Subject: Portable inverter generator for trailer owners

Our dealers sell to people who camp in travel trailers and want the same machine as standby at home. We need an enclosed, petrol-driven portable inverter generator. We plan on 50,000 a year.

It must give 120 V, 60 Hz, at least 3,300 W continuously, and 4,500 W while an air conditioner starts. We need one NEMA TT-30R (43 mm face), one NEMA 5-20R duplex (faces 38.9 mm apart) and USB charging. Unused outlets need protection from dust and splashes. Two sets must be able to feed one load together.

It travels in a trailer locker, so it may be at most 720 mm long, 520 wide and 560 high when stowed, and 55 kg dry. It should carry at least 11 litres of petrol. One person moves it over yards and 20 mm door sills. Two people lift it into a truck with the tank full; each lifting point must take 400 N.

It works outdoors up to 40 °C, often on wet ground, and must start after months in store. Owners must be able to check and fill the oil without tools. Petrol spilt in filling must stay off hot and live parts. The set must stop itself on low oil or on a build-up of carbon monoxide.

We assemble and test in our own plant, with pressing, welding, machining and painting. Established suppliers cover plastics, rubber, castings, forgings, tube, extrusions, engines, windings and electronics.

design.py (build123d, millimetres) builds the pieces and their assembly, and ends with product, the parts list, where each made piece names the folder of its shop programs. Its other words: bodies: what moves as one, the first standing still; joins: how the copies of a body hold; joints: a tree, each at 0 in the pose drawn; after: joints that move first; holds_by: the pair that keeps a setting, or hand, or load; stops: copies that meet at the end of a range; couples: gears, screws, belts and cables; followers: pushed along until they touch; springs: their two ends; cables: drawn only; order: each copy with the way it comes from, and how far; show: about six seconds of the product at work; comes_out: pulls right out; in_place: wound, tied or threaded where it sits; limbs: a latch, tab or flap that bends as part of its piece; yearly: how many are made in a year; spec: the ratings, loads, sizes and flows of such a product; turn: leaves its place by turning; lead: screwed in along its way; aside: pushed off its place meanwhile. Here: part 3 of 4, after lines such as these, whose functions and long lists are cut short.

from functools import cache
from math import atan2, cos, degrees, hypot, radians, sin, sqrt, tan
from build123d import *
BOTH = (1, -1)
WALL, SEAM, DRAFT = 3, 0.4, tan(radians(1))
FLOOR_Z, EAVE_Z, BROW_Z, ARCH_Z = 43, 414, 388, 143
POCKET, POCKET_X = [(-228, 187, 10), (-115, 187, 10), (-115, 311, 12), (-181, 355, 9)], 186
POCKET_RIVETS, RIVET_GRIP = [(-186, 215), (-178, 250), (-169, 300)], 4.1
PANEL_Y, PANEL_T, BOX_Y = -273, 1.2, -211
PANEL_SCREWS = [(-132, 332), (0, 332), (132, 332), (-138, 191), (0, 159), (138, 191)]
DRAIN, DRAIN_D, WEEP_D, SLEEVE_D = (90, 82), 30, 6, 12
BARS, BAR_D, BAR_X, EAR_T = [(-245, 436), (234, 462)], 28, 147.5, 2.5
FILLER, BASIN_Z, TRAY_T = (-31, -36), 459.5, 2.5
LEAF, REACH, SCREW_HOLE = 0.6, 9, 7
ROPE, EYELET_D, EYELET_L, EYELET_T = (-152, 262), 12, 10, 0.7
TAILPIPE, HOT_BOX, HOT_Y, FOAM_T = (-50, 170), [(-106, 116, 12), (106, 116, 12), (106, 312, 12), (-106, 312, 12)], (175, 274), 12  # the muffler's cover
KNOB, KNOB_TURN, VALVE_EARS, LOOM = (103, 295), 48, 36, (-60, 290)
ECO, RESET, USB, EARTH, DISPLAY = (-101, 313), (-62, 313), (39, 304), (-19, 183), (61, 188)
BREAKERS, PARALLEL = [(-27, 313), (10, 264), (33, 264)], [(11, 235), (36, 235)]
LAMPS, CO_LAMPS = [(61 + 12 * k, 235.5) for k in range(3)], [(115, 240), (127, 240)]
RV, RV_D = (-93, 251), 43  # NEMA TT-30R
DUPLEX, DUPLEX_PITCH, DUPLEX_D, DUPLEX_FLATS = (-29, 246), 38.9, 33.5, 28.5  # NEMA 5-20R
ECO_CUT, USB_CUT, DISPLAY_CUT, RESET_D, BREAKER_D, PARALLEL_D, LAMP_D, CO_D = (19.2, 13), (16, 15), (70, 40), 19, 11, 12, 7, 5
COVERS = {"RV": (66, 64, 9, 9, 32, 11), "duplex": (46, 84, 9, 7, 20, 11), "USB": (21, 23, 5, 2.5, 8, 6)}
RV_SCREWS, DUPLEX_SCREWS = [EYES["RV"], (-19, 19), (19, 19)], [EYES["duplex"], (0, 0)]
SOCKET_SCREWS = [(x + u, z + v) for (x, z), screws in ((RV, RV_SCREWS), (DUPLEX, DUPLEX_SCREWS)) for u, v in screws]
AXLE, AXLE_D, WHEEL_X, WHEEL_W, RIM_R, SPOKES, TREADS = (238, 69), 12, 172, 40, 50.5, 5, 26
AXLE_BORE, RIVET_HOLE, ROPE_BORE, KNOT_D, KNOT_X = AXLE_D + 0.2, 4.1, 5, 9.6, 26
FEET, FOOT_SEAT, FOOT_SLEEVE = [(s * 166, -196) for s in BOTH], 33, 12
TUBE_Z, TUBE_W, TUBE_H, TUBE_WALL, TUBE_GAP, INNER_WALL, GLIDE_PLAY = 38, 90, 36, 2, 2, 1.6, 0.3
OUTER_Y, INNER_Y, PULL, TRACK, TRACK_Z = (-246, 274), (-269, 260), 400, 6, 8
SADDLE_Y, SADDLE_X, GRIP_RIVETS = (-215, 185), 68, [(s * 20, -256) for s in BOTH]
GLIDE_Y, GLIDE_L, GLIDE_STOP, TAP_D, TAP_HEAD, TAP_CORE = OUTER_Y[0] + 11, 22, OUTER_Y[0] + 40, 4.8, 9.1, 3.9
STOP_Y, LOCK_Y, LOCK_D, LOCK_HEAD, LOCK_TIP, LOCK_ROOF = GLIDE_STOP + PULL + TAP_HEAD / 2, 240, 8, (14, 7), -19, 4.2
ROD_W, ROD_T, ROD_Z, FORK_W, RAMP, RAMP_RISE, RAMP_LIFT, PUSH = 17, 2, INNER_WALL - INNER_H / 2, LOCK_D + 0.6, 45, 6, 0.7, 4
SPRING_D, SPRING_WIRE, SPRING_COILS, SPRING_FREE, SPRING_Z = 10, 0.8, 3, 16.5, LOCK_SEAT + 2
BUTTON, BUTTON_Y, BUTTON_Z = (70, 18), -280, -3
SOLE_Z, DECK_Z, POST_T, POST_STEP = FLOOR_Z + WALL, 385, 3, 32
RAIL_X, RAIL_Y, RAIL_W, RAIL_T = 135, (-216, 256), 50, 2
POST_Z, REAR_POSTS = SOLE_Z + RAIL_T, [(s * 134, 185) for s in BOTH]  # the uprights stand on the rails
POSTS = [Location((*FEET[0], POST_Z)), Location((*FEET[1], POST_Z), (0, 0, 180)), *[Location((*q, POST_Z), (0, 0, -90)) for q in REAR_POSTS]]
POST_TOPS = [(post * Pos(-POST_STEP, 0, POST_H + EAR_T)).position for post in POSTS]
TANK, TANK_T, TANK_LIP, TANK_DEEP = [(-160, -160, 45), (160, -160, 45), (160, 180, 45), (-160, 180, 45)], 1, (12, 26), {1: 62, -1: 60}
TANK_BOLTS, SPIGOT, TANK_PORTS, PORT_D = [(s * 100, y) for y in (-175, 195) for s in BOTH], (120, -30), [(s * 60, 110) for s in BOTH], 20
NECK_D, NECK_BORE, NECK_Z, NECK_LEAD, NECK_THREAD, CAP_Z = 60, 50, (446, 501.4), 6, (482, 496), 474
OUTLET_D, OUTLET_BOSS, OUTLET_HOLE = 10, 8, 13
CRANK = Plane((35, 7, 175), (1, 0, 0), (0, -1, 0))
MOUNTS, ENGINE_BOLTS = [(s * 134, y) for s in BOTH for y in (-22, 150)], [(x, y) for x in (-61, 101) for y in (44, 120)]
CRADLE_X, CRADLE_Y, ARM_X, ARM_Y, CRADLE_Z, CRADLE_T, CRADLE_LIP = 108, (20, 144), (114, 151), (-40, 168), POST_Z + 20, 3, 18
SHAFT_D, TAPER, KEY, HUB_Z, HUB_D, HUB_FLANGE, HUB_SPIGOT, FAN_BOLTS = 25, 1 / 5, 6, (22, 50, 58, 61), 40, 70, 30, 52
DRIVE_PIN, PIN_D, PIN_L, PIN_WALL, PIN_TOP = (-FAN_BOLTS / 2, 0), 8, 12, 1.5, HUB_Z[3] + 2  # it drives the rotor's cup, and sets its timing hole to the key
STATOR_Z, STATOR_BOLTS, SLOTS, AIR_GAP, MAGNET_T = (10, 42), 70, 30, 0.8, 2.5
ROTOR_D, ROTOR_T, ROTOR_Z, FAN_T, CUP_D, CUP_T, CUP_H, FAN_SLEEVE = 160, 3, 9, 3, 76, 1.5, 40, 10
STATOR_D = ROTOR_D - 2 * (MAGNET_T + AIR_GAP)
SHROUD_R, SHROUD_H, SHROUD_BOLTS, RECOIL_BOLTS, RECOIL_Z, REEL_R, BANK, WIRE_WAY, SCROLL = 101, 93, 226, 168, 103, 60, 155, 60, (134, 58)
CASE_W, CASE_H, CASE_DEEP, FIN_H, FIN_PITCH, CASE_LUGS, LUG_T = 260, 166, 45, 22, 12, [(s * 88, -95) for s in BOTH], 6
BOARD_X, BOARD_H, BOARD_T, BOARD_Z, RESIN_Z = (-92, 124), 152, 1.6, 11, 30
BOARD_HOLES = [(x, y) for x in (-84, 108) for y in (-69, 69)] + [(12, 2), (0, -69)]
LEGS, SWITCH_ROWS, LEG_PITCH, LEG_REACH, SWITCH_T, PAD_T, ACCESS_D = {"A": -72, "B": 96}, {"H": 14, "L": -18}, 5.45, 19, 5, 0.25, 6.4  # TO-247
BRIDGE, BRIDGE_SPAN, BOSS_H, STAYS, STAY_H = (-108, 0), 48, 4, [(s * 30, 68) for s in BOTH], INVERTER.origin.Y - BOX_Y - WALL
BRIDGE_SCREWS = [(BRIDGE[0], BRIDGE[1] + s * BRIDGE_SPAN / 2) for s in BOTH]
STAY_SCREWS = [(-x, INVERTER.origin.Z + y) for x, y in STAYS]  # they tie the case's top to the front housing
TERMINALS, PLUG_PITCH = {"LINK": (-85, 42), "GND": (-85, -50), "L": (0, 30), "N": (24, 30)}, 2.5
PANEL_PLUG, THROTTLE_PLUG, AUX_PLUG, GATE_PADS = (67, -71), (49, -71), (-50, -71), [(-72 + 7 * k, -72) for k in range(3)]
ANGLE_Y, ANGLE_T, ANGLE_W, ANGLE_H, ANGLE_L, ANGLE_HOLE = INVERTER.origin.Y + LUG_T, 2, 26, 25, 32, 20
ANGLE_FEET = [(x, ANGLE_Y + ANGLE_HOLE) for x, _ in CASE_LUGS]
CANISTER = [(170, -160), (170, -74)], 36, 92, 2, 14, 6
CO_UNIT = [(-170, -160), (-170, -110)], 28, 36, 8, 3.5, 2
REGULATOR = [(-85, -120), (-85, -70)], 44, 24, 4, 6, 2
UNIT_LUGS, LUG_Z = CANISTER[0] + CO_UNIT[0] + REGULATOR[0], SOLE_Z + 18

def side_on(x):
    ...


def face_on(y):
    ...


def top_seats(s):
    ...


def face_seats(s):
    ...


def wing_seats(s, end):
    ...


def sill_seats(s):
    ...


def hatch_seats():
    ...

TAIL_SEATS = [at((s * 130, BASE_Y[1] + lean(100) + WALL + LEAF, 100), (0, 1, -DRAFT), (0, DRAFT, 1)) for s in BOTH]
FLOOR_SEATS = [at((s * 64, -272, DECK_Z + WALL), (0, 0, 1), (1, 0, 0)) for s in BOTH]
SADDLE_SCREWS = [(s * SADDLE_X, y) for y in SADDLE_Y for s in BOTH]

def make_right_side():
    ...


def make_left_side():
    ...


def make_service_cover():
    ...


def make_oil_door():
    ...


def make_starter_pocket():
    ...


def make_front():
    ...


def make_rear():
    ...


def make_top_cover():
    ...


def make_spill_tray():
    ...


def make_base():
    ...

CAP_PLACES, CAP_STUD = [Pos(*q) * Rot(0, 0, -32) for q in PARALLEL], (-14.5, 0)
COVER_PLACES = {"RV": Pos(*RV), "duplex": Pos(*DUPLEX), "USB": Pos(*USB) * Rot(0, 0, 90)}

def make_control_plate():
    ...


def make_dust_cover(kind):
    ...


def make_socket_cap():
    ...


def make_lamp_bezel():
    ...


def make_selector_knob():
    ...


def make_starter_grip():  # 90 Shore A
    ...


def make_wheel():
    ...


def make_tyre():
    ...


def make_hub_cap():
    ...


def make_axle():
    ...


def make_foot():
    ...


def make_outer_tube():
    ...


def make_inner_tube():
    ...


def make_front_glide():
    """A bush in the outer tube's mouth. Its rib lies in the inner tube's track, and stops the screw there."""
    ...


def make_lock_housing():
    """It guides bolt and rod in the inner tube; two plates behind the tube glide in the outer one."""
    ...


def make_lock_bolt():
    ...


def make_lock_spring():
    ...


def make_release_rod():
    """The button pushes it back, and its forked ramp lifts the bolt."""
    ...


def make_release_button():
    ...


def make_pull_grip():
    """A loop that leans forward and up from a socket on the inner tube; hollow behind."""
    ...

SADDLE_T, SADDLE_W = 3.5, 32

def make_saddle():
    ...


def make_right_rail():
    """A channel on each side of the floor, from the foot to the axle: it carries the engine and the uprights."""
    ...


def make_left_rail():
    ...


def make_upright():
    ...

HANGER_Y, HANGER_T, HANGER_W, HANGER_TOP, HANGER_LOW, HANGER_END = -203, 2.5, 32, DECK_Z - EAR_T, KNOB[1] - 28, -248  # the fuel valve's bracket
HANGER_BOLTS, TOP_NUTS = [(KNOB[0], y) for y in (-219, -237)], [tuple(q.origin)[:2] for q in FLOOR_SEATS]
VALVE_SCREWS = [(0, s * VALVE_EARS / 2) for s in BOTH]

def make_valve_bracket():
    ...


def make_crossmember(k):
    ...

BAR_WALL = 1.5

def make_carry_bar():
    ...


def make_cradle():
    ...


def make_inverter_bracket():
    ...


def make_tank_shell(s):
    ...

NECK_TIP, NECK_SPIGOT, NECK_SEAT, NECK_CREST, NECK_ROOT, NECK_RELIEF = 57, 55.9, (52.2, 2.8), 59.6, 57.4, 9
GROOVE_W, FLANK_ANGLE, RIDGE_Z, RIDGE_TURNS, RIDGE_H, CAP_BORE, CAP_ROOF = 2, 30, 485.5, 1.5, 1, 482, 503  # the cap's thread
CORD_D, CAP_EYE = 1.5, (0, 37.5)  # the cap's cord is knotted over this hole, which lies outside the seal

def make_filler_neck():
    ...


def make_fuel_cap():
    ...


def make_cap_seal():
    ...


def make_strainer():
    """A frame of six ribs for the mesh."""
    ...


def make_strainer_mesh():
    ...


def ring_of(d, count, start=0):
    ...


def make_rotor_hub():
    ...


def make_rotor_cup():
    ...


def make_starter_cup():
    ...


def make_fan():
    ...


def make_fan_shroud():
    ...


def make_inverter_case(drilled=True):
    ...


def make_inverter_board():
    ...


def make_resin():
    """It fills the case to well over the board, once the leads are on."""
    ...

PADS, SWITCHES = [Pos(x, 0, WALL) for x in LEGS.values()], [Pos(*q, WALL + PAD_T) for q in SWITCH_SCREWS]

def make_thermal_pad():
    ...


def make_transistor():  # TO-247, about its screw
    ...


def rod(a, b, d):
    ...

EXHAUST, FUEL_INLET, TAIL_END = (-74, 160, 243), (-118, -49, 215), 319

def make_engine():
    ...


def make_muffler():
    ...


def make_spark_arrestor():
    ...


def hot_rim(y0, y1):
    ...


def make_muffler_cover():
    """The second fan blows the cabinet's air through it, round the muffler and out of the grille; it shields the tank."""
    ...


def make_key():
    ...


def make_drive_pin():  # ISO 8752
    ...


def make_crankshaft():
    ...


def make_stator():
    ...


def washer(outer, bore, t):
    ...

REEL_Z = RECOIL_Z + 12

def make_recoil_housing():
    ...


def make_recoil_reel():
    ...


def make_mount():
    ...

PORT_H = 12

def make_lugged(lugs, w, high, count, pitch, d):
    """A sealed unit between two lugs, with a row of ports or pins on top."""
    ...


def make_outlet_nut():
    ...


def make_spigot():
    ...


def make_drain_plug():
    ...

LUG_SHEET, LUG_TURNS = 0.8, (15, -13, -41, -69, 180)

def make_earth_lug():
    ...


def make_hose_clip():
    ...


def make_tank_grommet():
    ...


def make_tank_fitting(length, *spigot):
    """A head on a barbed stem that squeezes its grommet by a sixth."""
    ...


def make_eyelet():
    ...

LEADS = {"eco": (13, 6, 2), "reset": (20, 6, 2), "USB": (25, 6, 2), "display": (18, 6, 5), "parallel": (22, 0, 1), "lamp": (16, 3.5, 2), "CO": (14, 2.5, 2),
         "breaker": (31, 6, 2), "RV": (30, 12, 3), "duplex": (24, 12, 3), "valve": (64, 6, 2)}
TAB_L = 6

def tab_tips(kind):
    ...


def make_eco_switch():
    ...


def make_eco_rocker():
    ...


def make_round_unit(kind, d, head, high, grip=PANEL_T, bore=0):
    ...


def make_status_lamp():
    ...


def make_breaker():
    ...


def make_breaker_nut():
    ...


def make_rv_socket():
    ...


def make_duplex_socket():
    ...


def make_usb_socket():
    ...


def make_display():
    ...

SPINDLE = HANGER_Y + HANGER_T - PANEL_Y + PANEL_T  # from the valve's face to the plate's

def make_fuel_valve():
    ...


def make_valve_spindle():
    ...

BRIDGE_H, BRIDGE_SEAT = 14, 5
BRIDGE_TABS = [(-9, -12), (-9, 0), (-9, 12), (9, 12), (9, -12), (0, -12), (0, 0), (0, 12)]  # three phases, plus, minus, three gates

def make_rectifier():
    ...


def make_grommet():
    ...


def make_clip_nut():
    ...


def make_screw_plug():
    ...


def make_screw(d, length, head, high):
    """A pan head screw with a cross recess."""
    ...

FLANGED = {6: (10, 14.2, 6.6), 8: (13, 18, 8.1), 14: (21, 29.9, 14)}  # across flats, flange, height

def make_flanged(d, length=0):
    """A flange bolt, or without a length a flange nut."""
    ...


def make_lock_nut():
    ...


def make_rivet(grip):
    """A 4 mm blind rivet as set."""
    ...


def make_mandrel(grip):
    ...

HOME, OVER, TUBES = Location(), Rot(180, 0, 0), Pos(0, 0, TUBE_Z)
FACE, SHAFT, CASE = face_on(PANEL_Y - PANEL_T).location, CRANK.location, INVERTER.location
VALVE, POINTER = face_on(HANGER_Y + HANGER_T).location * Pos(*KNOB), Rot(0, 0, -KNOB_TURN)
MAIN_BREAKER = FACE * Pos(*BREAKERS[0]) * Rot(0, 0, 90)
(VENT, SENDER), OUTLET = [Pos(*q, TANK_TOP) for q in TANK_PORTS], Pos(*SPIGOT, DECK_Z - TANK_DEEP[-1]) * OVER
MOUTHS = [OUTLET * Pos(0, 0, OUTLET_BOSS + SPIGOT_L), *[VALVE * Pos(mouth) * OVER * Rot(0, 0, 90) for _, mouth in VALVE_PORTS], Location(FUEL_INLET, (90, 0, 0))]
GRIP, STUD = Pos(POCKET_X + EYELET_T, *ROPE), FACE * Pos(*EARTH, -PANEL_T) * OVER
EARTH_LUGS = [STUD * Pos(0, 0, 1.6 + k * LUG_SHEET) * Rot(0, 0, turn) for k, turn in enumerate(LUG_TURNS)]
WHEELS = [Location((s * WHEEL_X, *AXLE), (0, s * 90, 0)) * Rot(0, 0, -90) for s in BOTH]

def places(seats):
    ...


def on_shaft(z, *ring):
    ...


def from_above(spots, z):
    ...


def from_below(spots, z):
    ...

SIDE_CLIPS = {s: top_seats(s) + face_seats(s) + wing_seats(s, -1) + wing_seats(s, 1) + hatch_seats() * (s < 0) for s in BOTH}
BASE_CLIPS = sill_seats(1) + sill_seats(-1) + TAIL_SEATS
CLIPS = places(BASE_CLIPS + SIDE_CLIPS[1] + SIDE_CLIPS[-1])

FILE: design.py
PLUGS = [q * Pos(0, 0, 4.2) for q in places(top_seats(1) + top_seats(-1) + FLOOR_SEATS)]
BAR_ENDS = [Location((s * BAR_X, *q), (0, s * 90, 0)) for q in BARS for s in BOTH]

# Fasteners by size, each in lots that go in at one step. Shell screws clamp plastic and take 1.5 N m; the small screws are thread-locked.
LOTS = {
    "Wall sleeve": {"floor": from_above(MOUNTS + REAR_POSTS + ANGLE_FEET, FLOOR_Z), "bars": [q * Pos(0, 0, EAR_T) for q in BAR_ENDS]},
    "Large washer": {"mounts": from_below(MOUNTS, FLOOR_Z), "posts": from_below(REAR_POSTS, FLOOR_Z), "inverter": from_below(ANGLE_FEET, FLOOR_Z)},
    "Foot sleeve": {"feet": from_below(FEET, SOLE_Z)},
    "Fan sleeve": {"sleeves": on_shaft(HUB_Z[3], FAN_BOLTS, 3)},
    "Earth washer": {"earth": [STUD]},
    "Earth lug": {"earth": EARTH_LUGS},
    "Shell screw": {"sills": places(sill_seats(1) + sill_seats(-1)), "top": places(top_seats(1) + top_seats(-1) + FLOOR_SEATS), "hatch": places(hatch_seats()),
                    "front": places([q for s in BOTH for q in face_seats(s) + wing_seats(s, -1)]), "rear": places(TAIL_SEATS + wing_seats(1, 1) + wing_seats(-1, 1)),
                    "stays": [face_on(BOX_Y).location * Pos(*q) for q in STAY_SCREWS]},
    "Tapping screw": {"panel": [FACE * Pos(*q) for q in PANEL_SCREWS], "saddles": from_below(SADDLE_SCREWS, FLOOR_Z - SADDLE_T), "recoil": on_shaft(RECOIL_Z + 2, RECOIL_BOLTS, 3, 90),
                      "units": from_above(UNIT_LUGS, LUG_Z + WALL)},
    "Screw M4x8": {"sockets": [FACE * Pos(*q) for q in SOCKET_SCREWS], "valve": [VALVE * Pos(*q, HANGER_T) for q in VALVE_SCREWS],
                   "board": [CASE * Pos(*q, BOARD_Z + BOARD_T) for q in BOARD_HOLES]},
    "Stop screw": {"stop": [TUBES * Pos(0, STOP_Y, TRACK_Z)], "glide": [TUBES * Pos(0, GLIDE_Y, TUBE_H / 2)]},
    "Screw M3x12": {"switches": [CASE * q * Pos(0, 0, SWITCH_T) for q in SWITCHES]},
    "Screw M4x12": {"knob": [FACE * Pos(*KNOB, 11)], "rectifier": [CASE * Pos(*q, WALL + BRIDGE_SEAT) for q in BRIDGE_SCREWS]},
    "Bolt M6x12": {"tank": from_above(TANK_BOLTS, DECK_Z + 2 * TANK_T), "shroud": on_shaft(WALL, SHROUD_BOLTS, 4, 20), "case": [CASE * Pos(*q, LUG_T + ANGLE_T) for q in CASE_LUGS],
                   "hanger": from_above(HANGER_BOLTS, DECK_Z)},
    "Bolt M6x16": {"fan": on_shaft(HUB_Z[3] + FAN_T + CUP_T, FAN_BOLTS, 3)},
    "Bolt M6x20": {"earth": [STUD * Pos(0, 0, 1.6 + len(EARTH_LUGS) * LUG_SHEET)]},
    "Bolt M6x45": {"stator": on_shaft(STATOR_Z[1], STATOR_BOLTS, 3, 90)},
    "Bolt M8x16": {"deck": [Pos(q) for q in POST_TOPS]},
    "Bolt M8x20": {"posts": from_below(REAR_POSTS, FLOOR_Z - 2), "inverter": from_below(ANGLE_FEET, FLOOR_Z - 2), "bars": [q * Pos(0, 0, EAR_T + WALL) for q in BAR_ENDS]},
    "Bolt M8x30": {"feet": from_below(FEET, SOLE_Z - FOOT_SLEEVE), "engine": from_below(ENGINE_BOLTS, CRADLE_Z)},
    "Nut M6": {"earth": [FACE * Pos(*EARTH, z) for z in (0, 6)],  # the first bites through the plate's paint; the user's earth lead goes under the second
               "tank": from_below(TANK_BOLTS, DECK_Z - EAR_T), "top": from_below(TOP_NUTS, DECK_Z - EAR_T), "hanger": from_below(HANGER_BOLTS, HANGER_TOP - HANGER_T)},
    "Nut M8": {"engine": from_above(ENGINE_BOLTS, CRADLE_Z + CRADLE_T + 15), "cradle": from_above(MOUNTS, CRADLE_Z + CRADLE_T), "feet": from_above(FEET, POST_Z + POST_T),
               "posts": from_above(REAR_POSTS, POST_Z + POST_T), "heads": [Pos(q) * Pos(0, 0, -EAR_T - POST_T) * OVER for q in POST_TOPS], "brackets": from_above(ANGLE_FEET, SOLE_Z + ANGLE_T)},
    "Lock nut M8": {"mounts": from_below(MOUNTS, FLOOR_Z - 2)},
    "Blind rivet": {"grip": from_below(GRIP_RIVETS, TUBE_Z + ROD_Z - RIVET_GRIP), "pocket": [side_on(POCKET_X).location * Pos(*q) for q in POCKET_RIVETS]},
}


def spread(shape, locations):
    return [place * shape for place in locations]

def fit(kind, shape):
    return spread(shape, [place for lot in LOTS[kind].values() for place in lot])


if __name__ == "__main__":
    assembly = Compound(children=[
        HOME * make_base(),  # Base-1
        HOME * make_right_side(),  # Right side-1
        HOME * make_left_side(),  # Left side-1
        HOME * make_service_cover(),  # Service cover-1
        HOME * make_oil_door(),  # Oil door-1
        HOME * make_starter_pocket(),  # Starter pocket-1
        GRIP * make_starter_grip(),  # Starter grip-1
        GRIP * side_on(KNOT_X).location * washer(10, 5.3, 1),  # Knot washer-1
        side_on(POCKET_X).location * Pos(*ROPE) * make_eyelet(),  # Rope eyelet-1
        HOME * make_front(),  # Front housing-1
        HOME * make_rear(),  # Rear panel-1
        HOME * make_top_cover(),  # Top cover-1
        HOME * make_spill_tray(),  # Spill tray-1
        *spread(make_screw_plug(), PLUGS),  # Screw plug
        FACE * make_control_plate(),  # Control plate-1
        FACE * COVER_PLACES["RV"] * make_dust_cover("RV"),  # RV cover-1
        FACE * COVER_PLACES["duplex"] * make_dust_cover("duplex"),  # Duplex cover-1
        FACE * COVER_PLACES["USB"] * make_dust_cover("USB"),  # USB cover-1
        *spread(make_socket_cap(), [FACE * q for q in CAP_PLACES]),  # Socket cap
        FACE * Pos(*LAMPS[1]) * make_lamp_bezel(),  # Lamp bezel-1
        FACE * Pos(*KNOB) * POINTER * make_selector_knob(),  # Selector knob-1
        *spread(make_wheel(), WHEELS),  # Wheel
        *spread(make_tyre(), WHEELS),  # Tyre
        *spread(make_hub_cap(), WHEELS),  # Hub cap
        Location((0, *AXLE), (0, 90, 0)) * make_axle(),  # Axle-1
        *spread(make_foot(), [Pos(*q) for q in FEET]),  # Foot
        TUBES * make_outer_tube(),  # Outer tube-1
        TUBES * make_inner_tube(),  # Inner tube-1
        HOME * make_pull_grip(),  # Pull grip-1
        TUBES * make_front_glide(),  # Front glide-1
        TUBES * make_lock_housing(),  # Lock housing-1
        TUBES * Pos(0, LOCK_Y) * make_lock_bolt(),  # Lock bolt-1
        TUBES * Pos(0, LOCK_Y, SPRING_Z) * make_lock_spring(),  # Lock spring-1
        TUBES * make_release_rod(),  # Release rod-1
        TUBES * Pos(0, 0, BUTTON_Z) * make_release_button(),  # Release button-1
        *spread(make_saddle(), [Pos(0, y, TUBE_Z) for y in SADDLE_Y]),  # Saddle
        Pos(RAIL_X, 0, SOLE_Z) * make_right_rail(),  # Right rail-1
        Pos(-RAIL_X, 0, SOLE_Z) * make_left_rail(),  # Left rail-1
        *spread(make_upright(), POSTS),  # Upright
        HOME * make_crossmember(0),  # Front crossmember-1
        HOME * make_crossmember(1),  # Rear crossmember-1
        HOME * make_valve_bracket(),  # Valve bracket-1
        *spread(make_carry_bar(), [Location((0, *q), (0, 90, 0)) for q in BARS]),  # Carry bar
        Pos(0, 0, CRADLE_Z) * make_cradle(),  # Cradle-1
        Pos(0, 0, DECK_Z + TANK_T) * make_tank_shell(1),  # Tank top-1
        Location((0, 0, DECK_Z + TANK_T), (0, 180, 0)) * make_tank_shell(-1),  # Tank bottom-1
        Pos(*FILLER) * make_filler_neck(),  # Filler neck-1
        Pos(*FILLER, NECK_Z[1] - 0.4) * make_strainer(),  # Strainer-1
        Pos(*FILLER, NECK_Z[1] - 0.4) * make_strainer_mesh(),  # Strainer mesh-1
        Pos(*FILLER) * make_fuel_cap(),  # Fuel cap-1
        Pos(*FILLER, CAP_ROOF) * make_cap_seal(),  # Cap seal-1
        SHAFT * make_rotor_hub(),  # Rotor hub-1
        SHAFT * Pos(0, 0, HUB_Z[2]) * OVER * make_rotor_cup(),  # Rotor cup-1
        SHAFT * Pos(0, 0, HUB_Z[3]) * make_fan(),  # Fan-1
        SHAFT * Pos(0, 0, HUB_Z[3] + FAN_T + CUP_T) * make_starter_cup(),  # Starter cup-1
        SHAFT * make_fan_shroud(),  # Fan shroud-1
        CASE * make_inverter_case(),  # Inverter case-1
        CASE * Pos(0, 0, BOARD_Z) * make_inverter_board(),  # Inverter board-1
        *spread(make_inverter_bracket(), [Pos(x, ANGLE_Y, SOLE_Z) for x, _ in CASE_LUGS]),  # Inverter bracket
        *spread(make_thermal_pad(), [CASE * q for q in PADS]),  # Thermal pad
        *spread(make_transistor(), [CASE * q for q in SWITCHES]),  # Transistor
        CASE * make_resin(),  # Potting resin-1
        CASE * Pos(*BRIDGE, WALL) * make_rectifier(),  # Rectifier-1
        HOME * make_engine(),  # Engine-1
        HOME * make_muffler(),  # Muffler-1
        HOME * make_muffler_cover(),  # Muffler cover-1
        Location((TAILPIPE[0], TAIL_END, TAILPIPE[1]), (-90, 0, 0)) * make_spark_arrestor(),  # Spark arrestor-1
        Pos(*DRAIN, SOLE_Z) * OVER * make_drain_plug(),  # Drain plug-1
        HOME * hot_rim(HOT_Y[1], HOT_Y[1] + FOAM_T),  # Exhaust seal-1
        SHAFT * make_crankshaft(),  # Crankshaft-1
        SHAFT * make_key(),  # Key-1
        SHAFT * Pos(*DRIVE_PIN, PIN_TOP) * make_drive_pin(),  # Drive pin-1
        SHAFT * make_stator(),  # Stator-1
        SHAFT * Pos(0, 0, STATOR_Z[0] - 1) * washer(ROTOR_D - 0.1, STATOR_D + 2 * AIR_GAP, STATOR_Z[1] - STATOR_Z[0] + 2),  # Magnet ring-1
        SHAFT * Pos(0, 0, HUB_Z[3]) * make_flanged(14),  # Rotor nut-1
        SHAFT * make_recoil_housing(),  # Recoil housing-1
        SHAFT * make_recoil_reel(),  # Recoil reel-1
        *spread(make_mount(), from_above(MOUNTS, POST_Z)),  # Engine mount
        HOME * make_lugged(*CANISTER),  # Carbon canister-1
        HOME * make_lugged(*CO_UNIT),  # CO sensor-1
        HOME * make_lugged(*REGULATOR),  # DC regulator-1
        OUTLET * make_outlet_nut(),  # Outlet nut-1
        OUTLET * Pos(0, 0, OUTLET_BOSS) * make_spigot(),  # Hose spigot-1
        *spread(make_hose_clip(), [q * Pos(0, 0, -11) for q in MOUTHS]),  # Hose clip
        *spread(make_tank_grommet(), [VENT, SENDER]),  # Tank grommet
        VENT * make_tank_fitting(28, rod((0, 0, 7), (28, 0, 7), 6)),  # Vent valve-1
        SENDER * make_tank_fitting(115),  # Level sender-1
        VALVE * make_fuel_valve(),  # Fuel valve-1
        VALVE * POINTER * make_valve_spindle(),  # Valve spindle-1
        face_on(BOX_Y).location * Pos(*LOOM) * make_grommet(),  # Grommet-1
        FACE * Pos(*ECO) * make_eco_switch(),  # Economy switch-1
        FACE * Pos(*ECO) * make_eco_rocker(),  # Economy rocker-1
        FACE * Pos(*RESET) * make_round_unit("reset", RESET_D, 21, 3),  # Reset button-1
        MAIN_BREAKER * make_breaker(),  # Main breaker-1
        FACE * Pos(*BREAKERS[1]) * make_breaker(),  # RV breaker-1
        FACE * Pos(*BREAKERS[2]) * make_breaker(),  # Duplex breaker-1
        *spread(make_breaker_nut(), [FACE * Pos(*q) for q in BREAKERS]),  # Breaker nut
        FACE * Pos(*RV) * make_rv_socket(),  # RV socket-1
        FACE * Pos(*DUPLEX) * make_duplex_socket(),  # Duplex socket-1
        FACE * Pos(*USB) * make_usb_socket(),  # USB socket-1
        *spread(make_round_unit("parallel", PARALLEL_D, 15, 3, bore=4), [FACE * Pos(*q) for q in PARALLEL]),  # Parallel socket
        FACE * Pos(*LAMPS[0], 1.5) * make_status_lamp(),  # Oil lamp-1
        FACE * Pos(*LAMPS[1], 1.5) * make_status_lamp(),  # Overload lamp-1
        FACE * Pos(*LAMPS[2], 1.5) * make_status_lamp(),  # Ready lamp-1
        *spread(make_round_unit("CO", CO_D, 6.5, 2), [FACE * Pos(*q) for q in CO_LAMPS]),  # CO lamp
        FACE * Pos(*DISPLAY) * make_display(),  # Display-1
        *spread(washer(BAR_D - 2 * BAR_WALL, 8, 16), [q * OVER for q in BAR_ENDS]),  # Bar insert
        *spread(washer(24, 13, 2.5), [q * Pos(0, 0, 30.3) for q in WHEELS]),  # Wheel washer
        *spread(washer(22, AXLE_D - 0.09, 1), [q * Pos(0, 0, z) for z in (-7.5, 32.9) for q in WHEELS]),  # Axle retainer
        *fit("Large washer", washer(24, 8.4, 2)),  # Large washer
        *fit("Wall sleeve", washer(SLEEVE_D, 8.4, WALL)),  # Wall sleeve
        *fit("Foot sleeve", washer(SLEEVE_D, 8.4, FOOT_SLEEVE)),  # Foot sleeve
        *fit("Fan sleeve", washer(FAN_SLEEVE, 6.6, FAN_T)),  # Fan sleeve
        *fit("Earth washer", washer(12, 6.4, 1.6)),  # Earth washer
        *fit("Earth lug", make_earth_lug()),  # Earth lug
        *spread(make_clip_nut(), CLIPS),  # Clip nut
        *fit("Shell screw", make_screw(6, 16, 12, 4.6)),  # Shell screw
        *fit("Tapping screw", make_screw(TAP_D, 16, TAP_HEAD, 4)),  # Tapping screw
        *fit("Stop screw", make_screw(TAP_D, 9.5, TAP_HEAD, 4)),  # Stop screw
        *fit("Screw M3x12", make_screw(3, 12, 5.6, 2.4)),  # Screw M3x12
        *fit("Screw M4x8", make_screw(4, 8, 8, 3.1)),  # Screw M4x8
        *fit("Screw M4x12", make_screw(4, 12, 8, 3.1)),  # Screw M4x12
        *fit("Bolt M6x12", make_flanged(6, 12)),  # Bolt M6x12
        *fit("Bolt M6x16", make_flanged(6, 16)),  # Bolt M6x16
        *fit("Bolt M6x20", make_flanged(6, 20)),  # Bolt M6x20
        *fit("Bolt M6x45", make_flanged(6, 45)),  # Bolt M6x45
        *fit("Bolt M8x16", make_flanged(8, 16)),  # Bolt M8x16
        *fit("Bolt M8x20", make_flanged(8, 20)),  # Bolt M8x20
        *fit("Bolt M8x30", make_flanged(8, 30)),  # Bolt M8x30
        *fit("Nut M6", make_flanged(6)),  # Nut M6
        *fit("Nut M8", make_flanged(8)),  # Nut M8
        *fit("Lock nut M8", make_lock_nut()),  # Lock nut M8
        *fit("Blind rivet", make_rivet(RIVET_GRIP)),  # Blind rivet
        *fit("Blind rivet", make_mandrel(RIVET_GRIP)),  # Blind rivet mandrel
    ])

X, Y, Z, BACK, LOW = [1, 0, 0], [0, 1, 0], [0, 0, 1], [-1, 0, 0], [0, 0, -1]
AHEAD = [0, -1, 0]
PITCH = {4: 0.7, 6: 1, 8: 1.25, 10: 1.25, 11: 1, 14: 1.5}
BLUE, BLACK, DARK = "#1f4fa3 plastic", "#2b2c2f plastic", "#45474c plastic"


def made(material, finish, **more):
    return {"material": material, "finish": finish, **more}


def bought(name, material, finish, grams, *threads, **more):
    return {"bought": name, "material": material, "finish": finish, "grams": grams, **({"threads": list(threads)} if threads else {}), **more}


def thread(male, d, z0, z1, spot=(0, 0), frame=HOME):
    ends = [list((frame * Pos(*spot, z)).position) for z in (z0, z1)]
    return {"male": male, "d": d, "pitch": PITCH[d], "from": ends[0], "to": ends[1]}


def bolt(d, length, grams):
    return bought(f"hex flange bolt M{d} x {length}, class 8.8, zinc plated, DIN 6921, with locking patch", "steel, class 8.8", "zinc steel", grams, thread(True, d, 0, -length))


def nut(d, grams):
    return bought(f"serrated flange nut M{d}, class 8, zinc plated, DIN 6923", "steel, class 8", "zinc steel", grams, thread(False, d, 0, d))


def breaker(amps):
    return bought(f"thermal circuit breaker {amps} A 125 V, push to reset", "pa66", "black plastic", 25, thread(True, BREAKER_D, 0, 5))


def copies(name, *span):
    return [f"{name}-{k + 1}" for k in range(*span)]


def lot(name):
    """The copies of one lot of fasteners, each with its place."""
    for kind, lots in LOTS.items():
        named = [(key, place) for key, group in lots.items() for place in group]
        yield from [(f"{kind}-{k + 1}", place) for k, (key, place) in enumerate(named) if key == name]


def put(names, way, travel=40):
    names = [names] if isinstance(names, str) else names
    return {"put": [n if n[0] == "@" or n.rpartition("-")[2].isdigit() else n + "-1" for n in names], "from": list(way), "travel": travel}


def drive(*names):
    def whole(copy):
        return [copy, copy.replace("-", " mandrel-")] if "rivet" in copy else copy
    return [put(whole(copy), Plane(place).z_dir, {"Bolt M6x45": 47, "Bolt M8x30": 32, "Screw M3x12": 45}.get(copy.rpartition("-")[0], 22)) for name in names for copy, place in lot(name)]


def tuck(name, lift, ways):
    """Nuts that come in sideways, each from its own way, and then go down on their bolts."""
    return [{"put": [copy], "path": [list(Plane(place).z_dir * lift), list(way)]} for (copy, place), way in zip(lot(name), ways)]


def hose_clip(k):
    return put(f"Hose clip-{k + 1}", Plane(MOUTHS[k]).z_dir, 30)


def clip_on(first, count):
    return [put(f"Clip nut-{k + 1}", Plane(CLIPS[k]).x_dir, 18) for k in range(first, first + count)]


def group(name, *steps):
    return {"group": name, "steps": list(steps)}


MADE = {
    "Base": made("PP-GF30", BLACK), "Right side": made("PP", BLUE), "Left side": made("PP", BLUE), "Service cover": made("PP", BLUE), "Oil door": made("PP", BLUE),
    "Starter pocket": made("PP", BLACK), "Starter grip": made("rubber EPDM", "black rubber"), "Front housing": made("PP", DARK), "Rear panel": made("PA6-GF30", DARK),
    "Top cover": made("PP", DARK), "Spill tray": made("rubber NBR", "black rubber"), "Screw plug": made("rubber EPDM", "black rubber"),
    "Control plate": made("steel DC01", "#8d9096 paint"), "RV cover": made("TPU", "clear"), "Duplex cover": made("TPU", "clear"), "USB cover": made("TPE", BLACK),
    "Socket cap": made("TPE", BLACK), "Lamp bezel": made("PA6", BLACK), "Selector knob": made("PA6-GF30", BLACK),
    "Wheel": made("PA6-GF30", DARK), "Tyre": made("rubber NR", "black rubber"), "Hub cap": made("TPE", DARK), "Axle": made("steel C45", "zinc steel"), "Foot": made("rubber NR", "black rubber"),
    "Outer tube": made("aluminium 6063-T6", "aluminium"), "Inner tube": made("aluminium 6063-T6", "aluminium"), "Pull grip": made("PA6-GF30", BLACK), "Saddle": made("PA6-GF30", BLACK),
    "Front glide": made("acetal (POM)", BLACK), "Lock housing": made("acetal (POM)", BLACK), "Release button": made("PA6-GF30", DARK),
    "Lock bolt": made("cold-heading steel C10C", "zinc steel"), "Lock spring": made("stainless steel 304", "steel"), "Carry bar": made("mild steel S235", "#8d9096 paint"),
    **{name: made("galvanised steel DX51D", "zinc steel") for name in ("Right rail", "Left rail", "Upright", "Front crossmember", "Rear crossmember", "Cradle", "Inverter bracket", "Valve bracket", "Release rod")},
    "Tank top": made("steel DC01", "black paint"), "Tank bottom": made("steel DC01", "black paint"),
    "Filler neck": made("mild steel S235", "black paint"), "Strainer": made("PA6", "white plastic"),
    "Fuel cap": made("PA6", BLACK), "Cap seal": made("rubber NBR", "black rubber"),
    "Rotor hub": made("sintered steel", "steel"), "Rotor cup": made("steel DC01", "zinc steel"), "Fan": made("PA6-GF30", "white plastic"), "Starter cup": made("steel DC01", "zinc steel"),
    "Fan shroud": made("PA6-GF30", BLACK), "Inverter case": made("aluminium A380", "aluminium"), "Inverter board": made("FR4", "green"),
}
ENGINE = "four-stroke petrol engine 224 cc, 4.8 kW, for inverter sets: carburettor with throttle motor, air cleaner, ignition, low-oil switch, cowl, second fan, muffler with cover and spark arrestor"
RECOIL, TAP = "recoil starter with pawls, spiral spring and 1.4 m of rope", "fuel valve with three detents, ignition switch and choke cam"
ROCKER = "snap-in signal rocker switch, 12 V 3 A, for a 19.2 x 13 window"

RIVET = "blind rivet 4 x 8, dome, aluminium, grip 3 to 5"
BOUGHT = {
    "Engine": bought(ENGINE, "cast aluminium", "aluminium", 13300, *[thread(False, 6, -12, 0, q, SHAFT) for q in ring_of(SHROUD_BOLTS, 4, 20)],
                     *[thread(False, 6, -4, STATOR_Z[0], q, SHAFT) for q in ring_of(STATOR_BOLTS, 3, 90)]),
    "Muffler": bought(ENGINE, "aluminised steel", "steel", 1800), "Muffler cover": bought(ENGINE, "aluminised steel", "steel", 950), "Spark arrestor": bought(ENGINE, "stainless steel 304", "steel", 25),
    "Exhaust seal": bought("self-adhesive silicone foam strip 16 x 12", "foam", "black rubber", 40), "Crankshaft": bought(ENGINE, "forged steel", "steel", 300, thread(True, 14, HUB_Z[3] - 2, HUB_Z[3] + 18)),
    "Key": bought("parallel key 6 x 6 x 16, DIN 6885 B", "steel C45", "steel", 5),
    "Drive pin": bought("slotted spring pin ISO 8752 8 x 12, heavy duty, 42.76 kN", "spring steel", "blackened steel", 2.5),
    "Stator": bought("wound three-phase stator 153.4 x 32, 30 slots, of 0.35 mm electrical steel; at 3600 rpm 225 V open, 195 V at 4.5 kVA; separate windings for controls (20 V), DC (12 V) and ignition", "copper", "copper", 3600),
    "Magnet ring": bought("magnet ring 160 x 155 x 34, 20 poles: coated arcs of N35SH, 16 wide, in a spacer cage", "neodymium magnet", "black", 215),  # twenty arcs that each lie on the cup's wall
    "Rotor nut": nut(14, 35),
    "Recoil housing": bought(RECOIL, "pressed steel", "black paint", 400), "Recoil reel": bought(RECOIL, "pa66", "white plastic", 220),
    "Engine mount": bought("rubber buffer mount 20 x 20 M8, two studs 20 mm, 40 Shore A, 35 N/mm", "rubber CR", "black rubber", 30, thread(True, 8, 20, 40), thread(True, 8, 0, -20)),
    "Carbon canister": bought("carbon canister for petrol vapour, 220 cm3", "pa66", "black plastic", 160), "CO sensor": bought("carbon monoxide shut-off module 12 V 0.2 W", "pa66", "black plastic", 40),
    "DC regulator": bought("rectifier-regulator, 12 V AC to 12 V DC 3 A, current-limited", "aluminium", "aluminium", 70),
    "Vent valve": bought("roll-over tank vent valve, 6 mm spigot, for a grommet", "acetal", "white plastic", 14), "Level sender": bought("tube fuel level sender 115 mm, for a grommet", "acetal", "white plastic", 30),
    "Tank grommet": bought("fuel tank grommet for a 20 mm hole, 14 bore", "rubber NBR", "black rubber", 2), "Hose clip": bought("spring band hose clip 10 mm", "spring steel", "zinc steel", 1.5),
    "Rope eyelet": bought("steel eyelet 12 x 12, rim 18", "mild steel", "zinc steel", 3, set=True), "Knot washer": {"bought": "ISO7089 M5"},
    "Outlet nut": bought("weld boss M10 x 1.25, 18 x 8", "mild steel", "steel", 11, thread(False, OUTLET_D, -TANK_T, OUTLET_BOSS)),
    "Hose spigot": bought("fuel tank outlet M10 x 1.25 with screen and O-ring, for 6 mm hose", "brass", "brass", 16, thread(True, OUTLET_D, -OUTLET_BOSS - 1, 0)),
    "Strainer mesh": bought("woven nylon filter sleeve, 0.2 mm mesh", "PA6", "white plastic", 1), "Drain plug": bought("rubber blanking plug for a 30 mm hole, 3 mm panel", "rubber NBR", "black rubber", 5),
    "Thermal pad": bought("insulating thermal pad 0.25 mm, 3.5 W/mK, 4 kV, self-adhesive", "silicone", "grey rubber", 1),
    "Transistor": bought("N-channel MOSFET 600 V 100 A, 18 milliohm, fast body diode, TO-247", "epoxy", "black plastic", 6), "Potting resin": bought("two-part potting resin, UL 94 V-0", "polyurethane resin", "black plastic", 1200),
    "Earth lug": bought("crimp ring terminal M6, 4 to 6 mm2", "copper", "tin", 2),
    "Fuel valve": bought(TAP, "zinc", "zinc steel", 90, *[thread(False, 4, -8, 0, q) for q in VALVE_SCREWS]),
    "Valve spindle": bought(TAP, "brass", "brass", 25, thread(False, 4, SPINDLE - 4, SPINDLE + 8)),
    "Rectifier": bought("half-controlled three-phase bridge rectifier 35 A 800 V, thyristors in the minus arm, insulated base, with push-on tabs", "epoxy", "black plastic", 40),
    "Grommet": bought("rubber grommet for a 25 mm hole, 25 x 19, 3 mm panel", "rubber", "black rubber", 3),
    "Economy switch": bought(ROCKER, "pa66", "black plastic", 3), "Economy rocker": bought(ROCKER, "pa66", "black plastic", 1),
    "Reset button": bought("sealed push button 19 mm, momentary, snap-in, 1 A", "pa66", "black plastic", 8),
    "Main breaker": breaker(31), "RV breaker": breaker(30), "Duplex breaker": breaker(20), "Breaker nut": bought("knurled panel nut M11 x 1", "brass", "chrome", 2, thread(False, BREAKER_D, 0, 4)),
    "RV socket": bought("panel receptacle NEMA TT-30R, 125 V 30 A", "pa66", "black plastic", 80, *[thread(False, 4, -PANEL_T - 8, -PANEL_T, q) for q in RV_SCREWS]),
    "Duplex socket": bought("duplex receptacle NEMA 5-20R, 125 V 20 A", "pa66", "black plastic", 70, *[thread(False, 4, -PANEL_T - 8, -PANEL_T, q) for q in DUPLEX_SCREWS]),
    "USB socket": bought("twin USB-A charging outlet, 12 V to 5 V 2.1 A, snap-in", "pa66", "black plastic", 12),
    "Parallel socket": bought("4 mm safety socket, snap-in, 32 A", "pa66", "black plastic", 7),
    **{f"{name} lamp": bought("LED indicator lamp 7 mm, 12 V, snap-in", "pc", f"{colour} plastic", 2) for name, colour in (("Oil", "yellow"), ("Overload", "red"), ("Ready", "green"))},
    "CO lamp": bought("LED indicator lamp 5 mm, 12 V, snap-in", "pc", "red plastic", 1),
    "Display": bought("LED panel meter with fuel and load bars, 12 V 1 W, snap-in", "pc", "black plastic", 45),
    "Bar insert": bought("threaded tube insert M8 for tube 28 x 1.5, knurled", "steel", "zinc steel", 40, thread(False, 8, 0, 16)),
    "Wheel washer": {"bought": "ISO7089 M12"}, "Axle retainer": bought("push-on retaining washer for a 12 mm shaft", "spring steel", "blackened steel", 2),
    "Nut M6": nut(6, 4), "Nut M8": nut(8, 8), "Lock nut M8": {"bought": "ISO7040 M8"}, "Earth washer": {"bought": "ISO7089 M6"}, "Stop screw": {"bought": "TAPPING 4.8x9.5"},
    "Large washer": bought("large washer M8, 8.4 x 24 x 2, ISO 7093", "mild steel", "zinc steel", 6),
    "Wall sleeve": bought("steel spacer sleeve 12 x 8.4 x 3", "mild steel", "zinc steel", 1.4), "Foot sleeve": bought("steel spacer sleeve 12 x 8.4 x 12", "mild steel", "zinc steel", 5), "Fan sleeve": bought("steel spacer sleeve 10 x 6.6 x 3", "mild steel", "zinc steel", 1),
    "Clip nut": bought("U clip nut M6 for a 3 mm panel, prevailing torque", "spring steel", "zinc steel", 3, thread(False, 6, -2 * (WALL + LEAF) - 5, -2 * WALL - LEAF)),
    "Shell screw": {"bought": "ISO7045 M6x16"}, "Tapping screw": {"bought": "TAPPING 4.8x16"}, "Screw M3x12": {"bought": "ISO7045 M3x12"}, "Screw M4x8": {"bought": "ISO7045 M4x8"}, "Screw M4x12": {"bought": "ISO7045 M4x12"},
    "Bolt M6x12": bolt(6, 12, 6), "Bolt M6x16": bolt(6, 16, 7), "Bolt M6x20": bolt(6, 20, 8), "Bolt M6x45": bolt(6, 45, 13), "Bolt M8x16": bolt(8, 16, 16), "Bolt M8x20": bolt(8, 20, 17), "Bolt M8x30": bolt(8, 30, 21),
    "Blind rivet": bought(RIVET, "aluminium AlMg3.5", "aluminium", 0.33, set=True), "Blind rivet mandrel": bought(RIVET, "mild steel", "zinc steel", 0.37),
}
SNAPPED = ["Economy switch-1", "Reset button-1", "USB socket-1", "Display-1", *copies("Parallel socket", 2), "Oil lamp-1", "Overload lamp-1", "Ready lamp-1", *copies("CO lamp", 2), "RV cover-1", "Duplex cover-1", "USB cover-1"]
N_BASE, N_RIGHT, N_LEFT = len(BASE_CLIPS), len(SIDE_CLIPS[1]), len(SIDE_CLIPS[-1])
CLIPPED = ["Base-1"] * N_BASE + ["Right side-1"] * N_RIGHT + ["Left side-1"] * N_LEFT


def flap(kind, piece):
    w, h, deep, *_ = COVERS[kind]
    root = Plane(FACE * COVER_PLACES[kind] * Pos(0, h / 2 + 0.5, 0.7))
    return {"name": f"{kind} flap", "of": piece, "box": [[-w, -h, -0.1], [w, h / 2 + 0.5, deep + 2]], "at": list(root.origin), "axis": list(-root.x_dir), "range": [0, 90]}


# Wires and hoses. An end is a list of points that leads away from its terminal.
def cable(d, finish, *points):
    p = [Vector(q) for q in points]
    return {"d": d, "finish": finish, "through": [["frame", list(q), list((p[min(k + 1, len(p) - 1)] - p[max(k - 1, 0)]).normalized())] for k, q in enumerate(p)]}


def end(place, *points):
    return [(place * Pos(q)).position for q in points]


def tabs(kind, place):
    place = place if isinstance(place, Location) else FACE * Pos(*place)
    return [end(place, (x, y, z), (x, y, z - 4)) for x, y, z in tab_tips(kind)]


def pad(spot, pin=0, z=BOARD_Z + BOARD_T):
    x, y, over = spot[0] + pin * PLUG_PITCH, spot[1], CASE_DEEP + 5
    return end(CASE, (x, y, z), (x, y, 36), (x, y + 12, over), (x, y + 24, over), (x, CASE_H / 2 - 6, over), (x, CASE_H / 2 + 12, over))


def winding(k):
    return end(SHAFT * Rot(0, 0, WIRE_WAY) * Pos(0, 1.3 * (k - 4)), (60, 0, STATOR_Z[0] - 6), (72, 0, 2), (SHROUD_R + 4, 0, 4), (SHROUD_R + 12, 0, 24), (SHROUD_R + 12, 0, RECOIL_Z + 15))


def phase(k):
    """A phase's lead goes down round the shroud, and reaches the inverter's rim well under the starter rope."""
    bow = [(SHAFT * Rot(0, 0, turn + 3 * k) * Pos(SHROUD_R + 8, 0, z)).position for turn, z in ((35, 32), (5, 55), (-8, RECOIL_Z))]
    return winding(k)[:4] + bow + end(CASE, (WALL - CASE_W / 2, BRIDGE[1] + BRIDGE_TABS[k][1], CASE_DEEP + 6))


def ports(lugs, w, high, count, pitch, d):
    x, y = lugs[0][0], (lugs[0][1] + lugs[1][1]) / 2
    return [[(x, y + ((count - 1) / 2 - k) * pitch, LUG_Z + high + PORT_H + up) for up in (0, 20)] for k in range(count)]


def ignition(k):
    x = CRANK.origin.X + 3 * k - 9
    return [(x, 45, 247), (x, 37, 275), (x, 5, 292), (x, -105, 292)]


def wires():
    main, rv_breaker, duplex_breaker = (tabs("breaker", q) for q in (MAIN_BREAKER, *BREAKERS[1:]))
    rv, duplex, display = tabs("RV", RV), tabs("duplex", DUPLEX), tabs("display", DISPLAY)
    earth = [end(lug, (20, 0, 2.6), (24, 0, 4), (25, 0, 22)) for lug in EARTH_LUGS]
    supply = [q + [(-92, -122, 150), (-92, -124, 262)] for q in ports(*REGULATOR)]
    (live,), (neutral,) = (tabs("parallel", q) for q in PARALLEL)
    bridge, sensor = [pad((BRIDGE[0] + x, BRIDGE[1] + y), z=WALL + BRIDGE_H + TAB_L) for x, y in BRIDGE_TABS], [q + [(-150, -160, 240)] for q in ports(*CO_UNIT)]
    signals = tabs("eco", ECO) + tabs("reset", RESET) + tabs("lamp", LAMPS[2]) + tabs("lamp", LAMPS[1]) + display[:3]
    direct = [(3.5, "yellow", phase(k), bridge[k][:2]) for k in range(3)] + [(3.5, "red", bridge[3][:2], pad(TERMINALS["LINK"])[:2]), (3.5, "black", bridge[4][:2], pad(TERMINALS["GND"])[:2])]
    direct += [(4, "black", *pair) for pair in ((main[1], rv_breaker[0]), (rv_breaker[0], duplex_breaker[0]), (rv_breaker[1], rv[0]), (duplex_breaker[1], duplex[0]), (main[1], live))]
    direct += [(4, "white", rv[1], duplex[1]), (4, "white", duplex[1], neutral), (4, "green", rv[2], earth[4]), (4, "green", duplex[2], earth[3])]
    direct += [(3, "grey", pad(THROTTLE_PLUG, 2), [(-130, -28, 282), (-125, -65, 290)])] + [(1.4, "blue", bridge[5 + k][:2], pad(q)[:2]) for k, q in enumerate(GATE_PADS)]
    for k in range(2):
        direct += [(1.6, "orange", winding(3 + k), pad(AUX_PLUG, k)), (1.6, "black", tabs("valve", VALVE)[k], ignition(k)), (1.6, "grey", sensor[k] + [(-90, -150, 292)], ignition(2 + k))]
        direct += [(1.6, "orange", supply[k], winding(5 + k)), (1.6, ("red", "black")[k], sensor[2 + k][:2], supply[2 + k][:2])]
        direct += [(1.6, ("red", "black")[k], supply[2 + k], pad(PANEL_PLUG, len(signals) + k)), (1.6, "brown", winding(7 + k), ignition(7 + k))]
    looped = [(4, "black", main[0], pad(TERMINALS["L"])), (4, "white", rv[1], pad(TERMINALS["N"])), (4, "green", earth[2], ignition(6))]  # these pass the grommet
    looped += [(3, "green", earth[1], end(CASE * Pos(*CASE_LUGS[0]), (0, 0, LUG_T + ANGLE_T + FLANGED[6][2]), (10, 4, 30), (50, 14, 34), (50, 190, 30))),
               (3, "green", earth[0], end(Pos(POST_TOPS[1]) * OVER, (0, 0, 16), (10, 0, 50)))]  # they bond the inverter's case and the frame
    looped += [(1.4, "#7a3fa0", tab, pad(PANEL_PLUG, k)) for k, tab in enumerate(signals)]
    for k in range(2):
        looped += [(1.4, "#d98aa6", display[3 + k], end(SENDER * Pos(0, 4 * k - 2), (-12, 0, 7), (-80, -10, 8), (-122, -50, -40), (-122, -220, -110)))]
        looped += [(1.6, ("red", "black")[k], tabs("USB", USB)[k], supply[2 + k]), (1.4, "yellow", tabs("lamp", LAMPS[0])[k], ignition(4 + k)), *[(1.4, "grey", tabs("CO", q)[k], sensor[4 + 2 * n + k]) for n, q in enumerate(CO_LAMPS)]]
    for k, (d, colour, inner, outer) in enumerate(looped):
        x, z, _ = Vector(LOOM) + Vector(1.5 * sqrt(k), 0).rotate(Axis.Z, 137.5 * k)
        direct.append((d, colour, inner + [(x, BOX_Y - 5, z), (x, BOX_Y + 14, z), (x, BOX_Y + 45, z - 4)], outer))
    return [cable(d, f"{colour} plastic", *a, *b[::-1]) for d, colour, a, b in direct]


def hoses():
    (tank, inlet, outlet, bowl), (vapour, purge) = [end(q, (0, 0, -14), (0, 0, 8)) for q in MOUTHS], ports(*CANISTER)
    return [cable(10, "black rubber", *tank, (119, -39, 267), (117, -60, 259), (114, -85, 272), *inlet[::-1]),
            cable(10, "black rubber", *outlet, (86, -89, 289), (62, -85, 288), (20, -100, 283), (-60, -106, 283), (-106, -106, 256), (-118, -86, 223), *bowl[::-1]),
            cable(8, "black rubber", *end(VENT, (14, 0, 7), (40, 0, 7)), (150, 95, 456), (182, 60, 410), (182, -20, 300), *vapour[::-1]),
            cable(8, "black rubber", *purge, (146, -124, 212), (122, -124, 188), (110, -126, 80), (0, -126, 70), (-115, -126, 110), (-150, -105, 145), (-150, -85, 145)),  # to the air cleaner
            cable(4, "black plastic", *end(VALVE, (0, 8, -LEADS["valve"][0]), (0, 8, -80)), (-20, -110, 305), (-105, 0, 300), (-118, 3, 259))]  # choke cable


def tether():
    """The fuel cap's cord: a loop that turns freely under the neck's thread, then slack up to the cap."""
    ring = [(NECK_TIP / 2 + 0.9 if k < 13 else 36, 180 + 30 * k, NECK_THREAD[0] - 7 + 0.2 * k) for k in range(21)]
    cord = cable(CORD_D, "white cord", *[Vector(*FILLER, z) + Vector(r, 0).rotate(Axis.Z, turn) for r, turn, z in ring])
    cord["through"] += [["cap", [FILLER[0] + CAP_EYE[0], FILLER[1] + CAP_EYE[1], z], Z] for z in (CAP_BORE + 10, CAP_ROOF + 1.5)]
    return cord


product = {
    "name": "Portable inverter generator",
    "yearly": 50000,
    "pieces": {**{name: {"folder": name.lower().replace(" ", "_"), **piece} for name, piece in MADE.items()}, **BOUGHT},
    "bodies": {
        "frame": ["Base-1"],
        "rotor": ["Crankshaft-1", "Key-1", "Rotor hub-1", "Drive pin-1", "Rotor cup-1", "Magnet ring-1", "Fan-1", "Starter cup-1", "Rotor nut-1", *[copy for name in ("sleeves", "fan") for copy, _ in lot(name)]],
        "reel": ["Recoil reel-1"], "starter": ["Starter grip-1", "Knot washer-1"], "knob": ["Selector knob-1", "Valve spindle-1", "Screw M4x12-1"], "rocker": ["Economy rocker-1"],
        "cap": ["Fuel cap-1", "Cap seal-1"], "button": ["Release button-1", "Release rod-1"], "bolt": ["Lock bolt-1"],
        "handle": ["Inner tube-1", "Pull grip-1", "Lock housing-1", "Lock spring-1", *copies("Blind rivet", 2), *copies("Blind rivet mandrel", 2), "Stop screw-1"],
        **{body: [f"{n}-{k}" for n in ("Wheel", "Tyre", "Hub cap")] for k, body in ((1, "right wheel"), (2, "left wheel"))},
    },
    "joins": [
        ["Tank top-1", "Tank bottom-1", "weld"], ["Filler neck-1", "Tank top-1", "weld"], ["Outlet nut-1", "Tank bottom-1", "weld"],  # seam and ring welds
        ["Strainer mesh-1", "Strainer-1", "weld"],  # by ultrasound
        *[[n, "Tank top-1", "snap"] for n in copies("Tank grommet", 2)], ["Vent valve-1", "Tank grommet-1", "press"], ["Level sender-1", "Tank grommet-2", "press"],
        ["Drive pin-1", "Rotor hub-1", "press"], ["Drive pin-1", "Rotor cup-1", "press"],  # it springs out against both holes
        ["Magnet ring-1", "Rotor cup-1", "glue"], ["Potting resin-1", "Inverter case-1", "glue"],  # epoxy; poured
        *[[n, "Inverter case-1", "glue"] for n in copies("Thermal pad", 2)], ["Exhaust seal-1", "Muffler cover-1", "glue"],  # self-adhesive
        *[[n, "Inverter board-1", "solder"] for n in copies("Transistor", 4)], ["Release rod-1", "Release button-1", "press"], ["Drain plug-1", "Base-1", "snap"],
        ["Cap seal-1", "Fuel cap-1", "press"], ["Spill tray-1", "Filler neck-1", "press"], ["Knot washer-1", "Starter grip-1", "press"],
        ["Rope eyelet-1", "Starter pocket-1", "stake"], ["Grommet-1", "Front housing-1", "snap"],
        ["Oil door-1", "Right side-1", "snap"],
        *[[f"Socket cap-{k}", other, how] for k in (1, 2) for other, how in ((f"Parallel socket-{k}", "press"), ("Control plate-1", "snap"))],  # they pull off and hang on their tethers
        *[[f"{n}-{k}", f"Wheel-{k}", how] for n, how in (("Tyre", "overmould"), ("Hub cap", "press")) for k in (1, 2)],
        *[[n, "Axle-1", "press"] for n in copies("Axle retainer", 4)],  # sprung teeth bite the axle
        *[[n, f"Carry bar-{k // 2 + 1}", "press"] for k, n in enumerate(copies("Bar insert", 4))],  # the knurl is 0.3 over the bore
        *[[n, "Top cover-1", "press"] for n in copies("Screw plug", len(PLUGS))], *[[n, "Control plate-1", "snap"] for n in SNAPPED],
        *[[n, n.replace("-", " mandrel-"), "crimp"] for n in copies("Blind rivet", 5)],
        *[[n, host, "clamp"] for n, host in zip(copies("Clip nut", len(CLIPS)), CLIPPED)],
    ],

    "joints": [
        {"name": "crank", "type": "hinge", "on": "frame", "moves": "rotor", "at": list(CRANK.origin), "axis": Y},
        {"name": "reel", "type": "hinge", "on": "frame", "moves": "reel", "at": list(CRANK.origin), "axis": Y},
        # The grip stays on its rope, which the hand guides and the reel's spring winds back
        {"name": "rope", "type": "slide", "on": "frame", "moves": "starter", "at": list(GRIP.position), "axis": X, "range": [0, 1100], "comes_out": True},
        {"name": "selector", "type": "hinge", "on": "frame", "moves": "knob", "at": [KNOB[0], PANEL_Y, KNOB[1]], "axis": AHEAD, "range": [0, 2 * KNOB_TURN], "holds_by": ["Fuel valve-1", "Valve spindle-1"]},
        {"name": "economy", "type": "hinge", "on": "frame", "moves": "rocker", "at": [ECO[0], PANEL_Y - PANEL_T, ECO[1]], "axis": Z, "range": [0, 16], "holds_by": ["Economy switch-1", "Economy rocker-1"]},
        {"name": "cap", "type": "screw", "on": "frame", "moves": "cap", "at": [*FILLER, CAP_Z], "axis": Z, "pitch": NECK_LEAD, "range": [0, 720], "comes_out": True},
        {"name": "pull", "type": "slide", "on": "frame", "moves": "handle", "at": [0, GLIDE_Y, TUBE_Z], "axis": AHEAD, "range": [0, PULL], "after": {"button": PUSH}, "holds_by": ["Lock bolt-1", "Outer tube-1"]},
        {"name": "button", "type": "slide", "on": "handle", "moves": "button", "at": [0, BUTTON_Y, TUBE_Z + BUTTON_Z], "axis": Y, "range": [0, PUSH]},
        {"name": "bolt", "type": "slide", "on": "handle", "moves": "bolt", "at": [0, LOCK_Y, TUBE_Z], "axis": Z, "range": [0, RAMP_RISE - RAMP_LIFT]},
        *[{"name": body, "type": "hinge", "on": "frame", "moves": body, "at": [s * WHEEL_X, *AXLE], "axis": X} for s, body in ((1, "right wheel"), (-1, "left wheel"))],
    ],
    "stops": [{"joint": "pull", "at": 0, "between": ["Pull grip-1", "Front glide-1"]}, {"joint": "pull", "at": PULL, "between": ["Stop screw-1", "Front glide-1"]},
              {"joint": "button", "at": 0, "between": ["Release button-1", "Pull grip-1"]}, {"joint": "button", "at": PUSH, "between": ["Release rod-1", "Lock housing-1"]},
              {"joint": "rope", "at": 0, "between": ["Starter grip-1", "Rope eyelet-1"]},
              *[{"joint": "selector", "at": a, "between": ["Valve spindle-1", "Fuel valve-1"]} for a in (0, 2 * KNOB_TURN)]],
    "couples": [{"follows": "reel", "drive": "rope", "ratio": degrees(1 / REEL_R), "cable": True}],
    "followers": [{"joint": "bolt", "between": ["Lock bolt-1", "Release rod-1"], "toward": -1}],

    "springs": [{"copy": "Lock spring-1", "from": ["bolt", [0, LOCK_Y, TUBE_Z + SPRING_Z]], "to": ["handle", [0, LOCK_Y, TUBE_Z + LOCK_ROOF]]}],
    "limbs": [flap("RV", "RV cover-1"), flap("duplex", "Duplex cover-1"), flap("USB", "USB cover-1")],
    "cables": [
        {"d": 4.5, "finish": "white cord", "through": [["reel", list(CRANK.from_local_coords((0, REEL_R, REEL_Z))), X], ["frame", [POCKET_X - EYELET_L, *ROPE], X], ["starter", [POCKET_X + KNOT_X + 4, *ROPE], X]]},
        *wires(), *hoses(), tether(),
    ],
    "order": [
        group("tank", put("Tank top", Z), put("Filler neck", Z), put("Tank bottom", LOW), put("Outlet nut", LOW), put("Hose spigot", LOW, 50), hose_clip(0),
              put(copies("Tank grommet", 2), Z), put(["Vent valve", "Level sender"], Z, 120)),
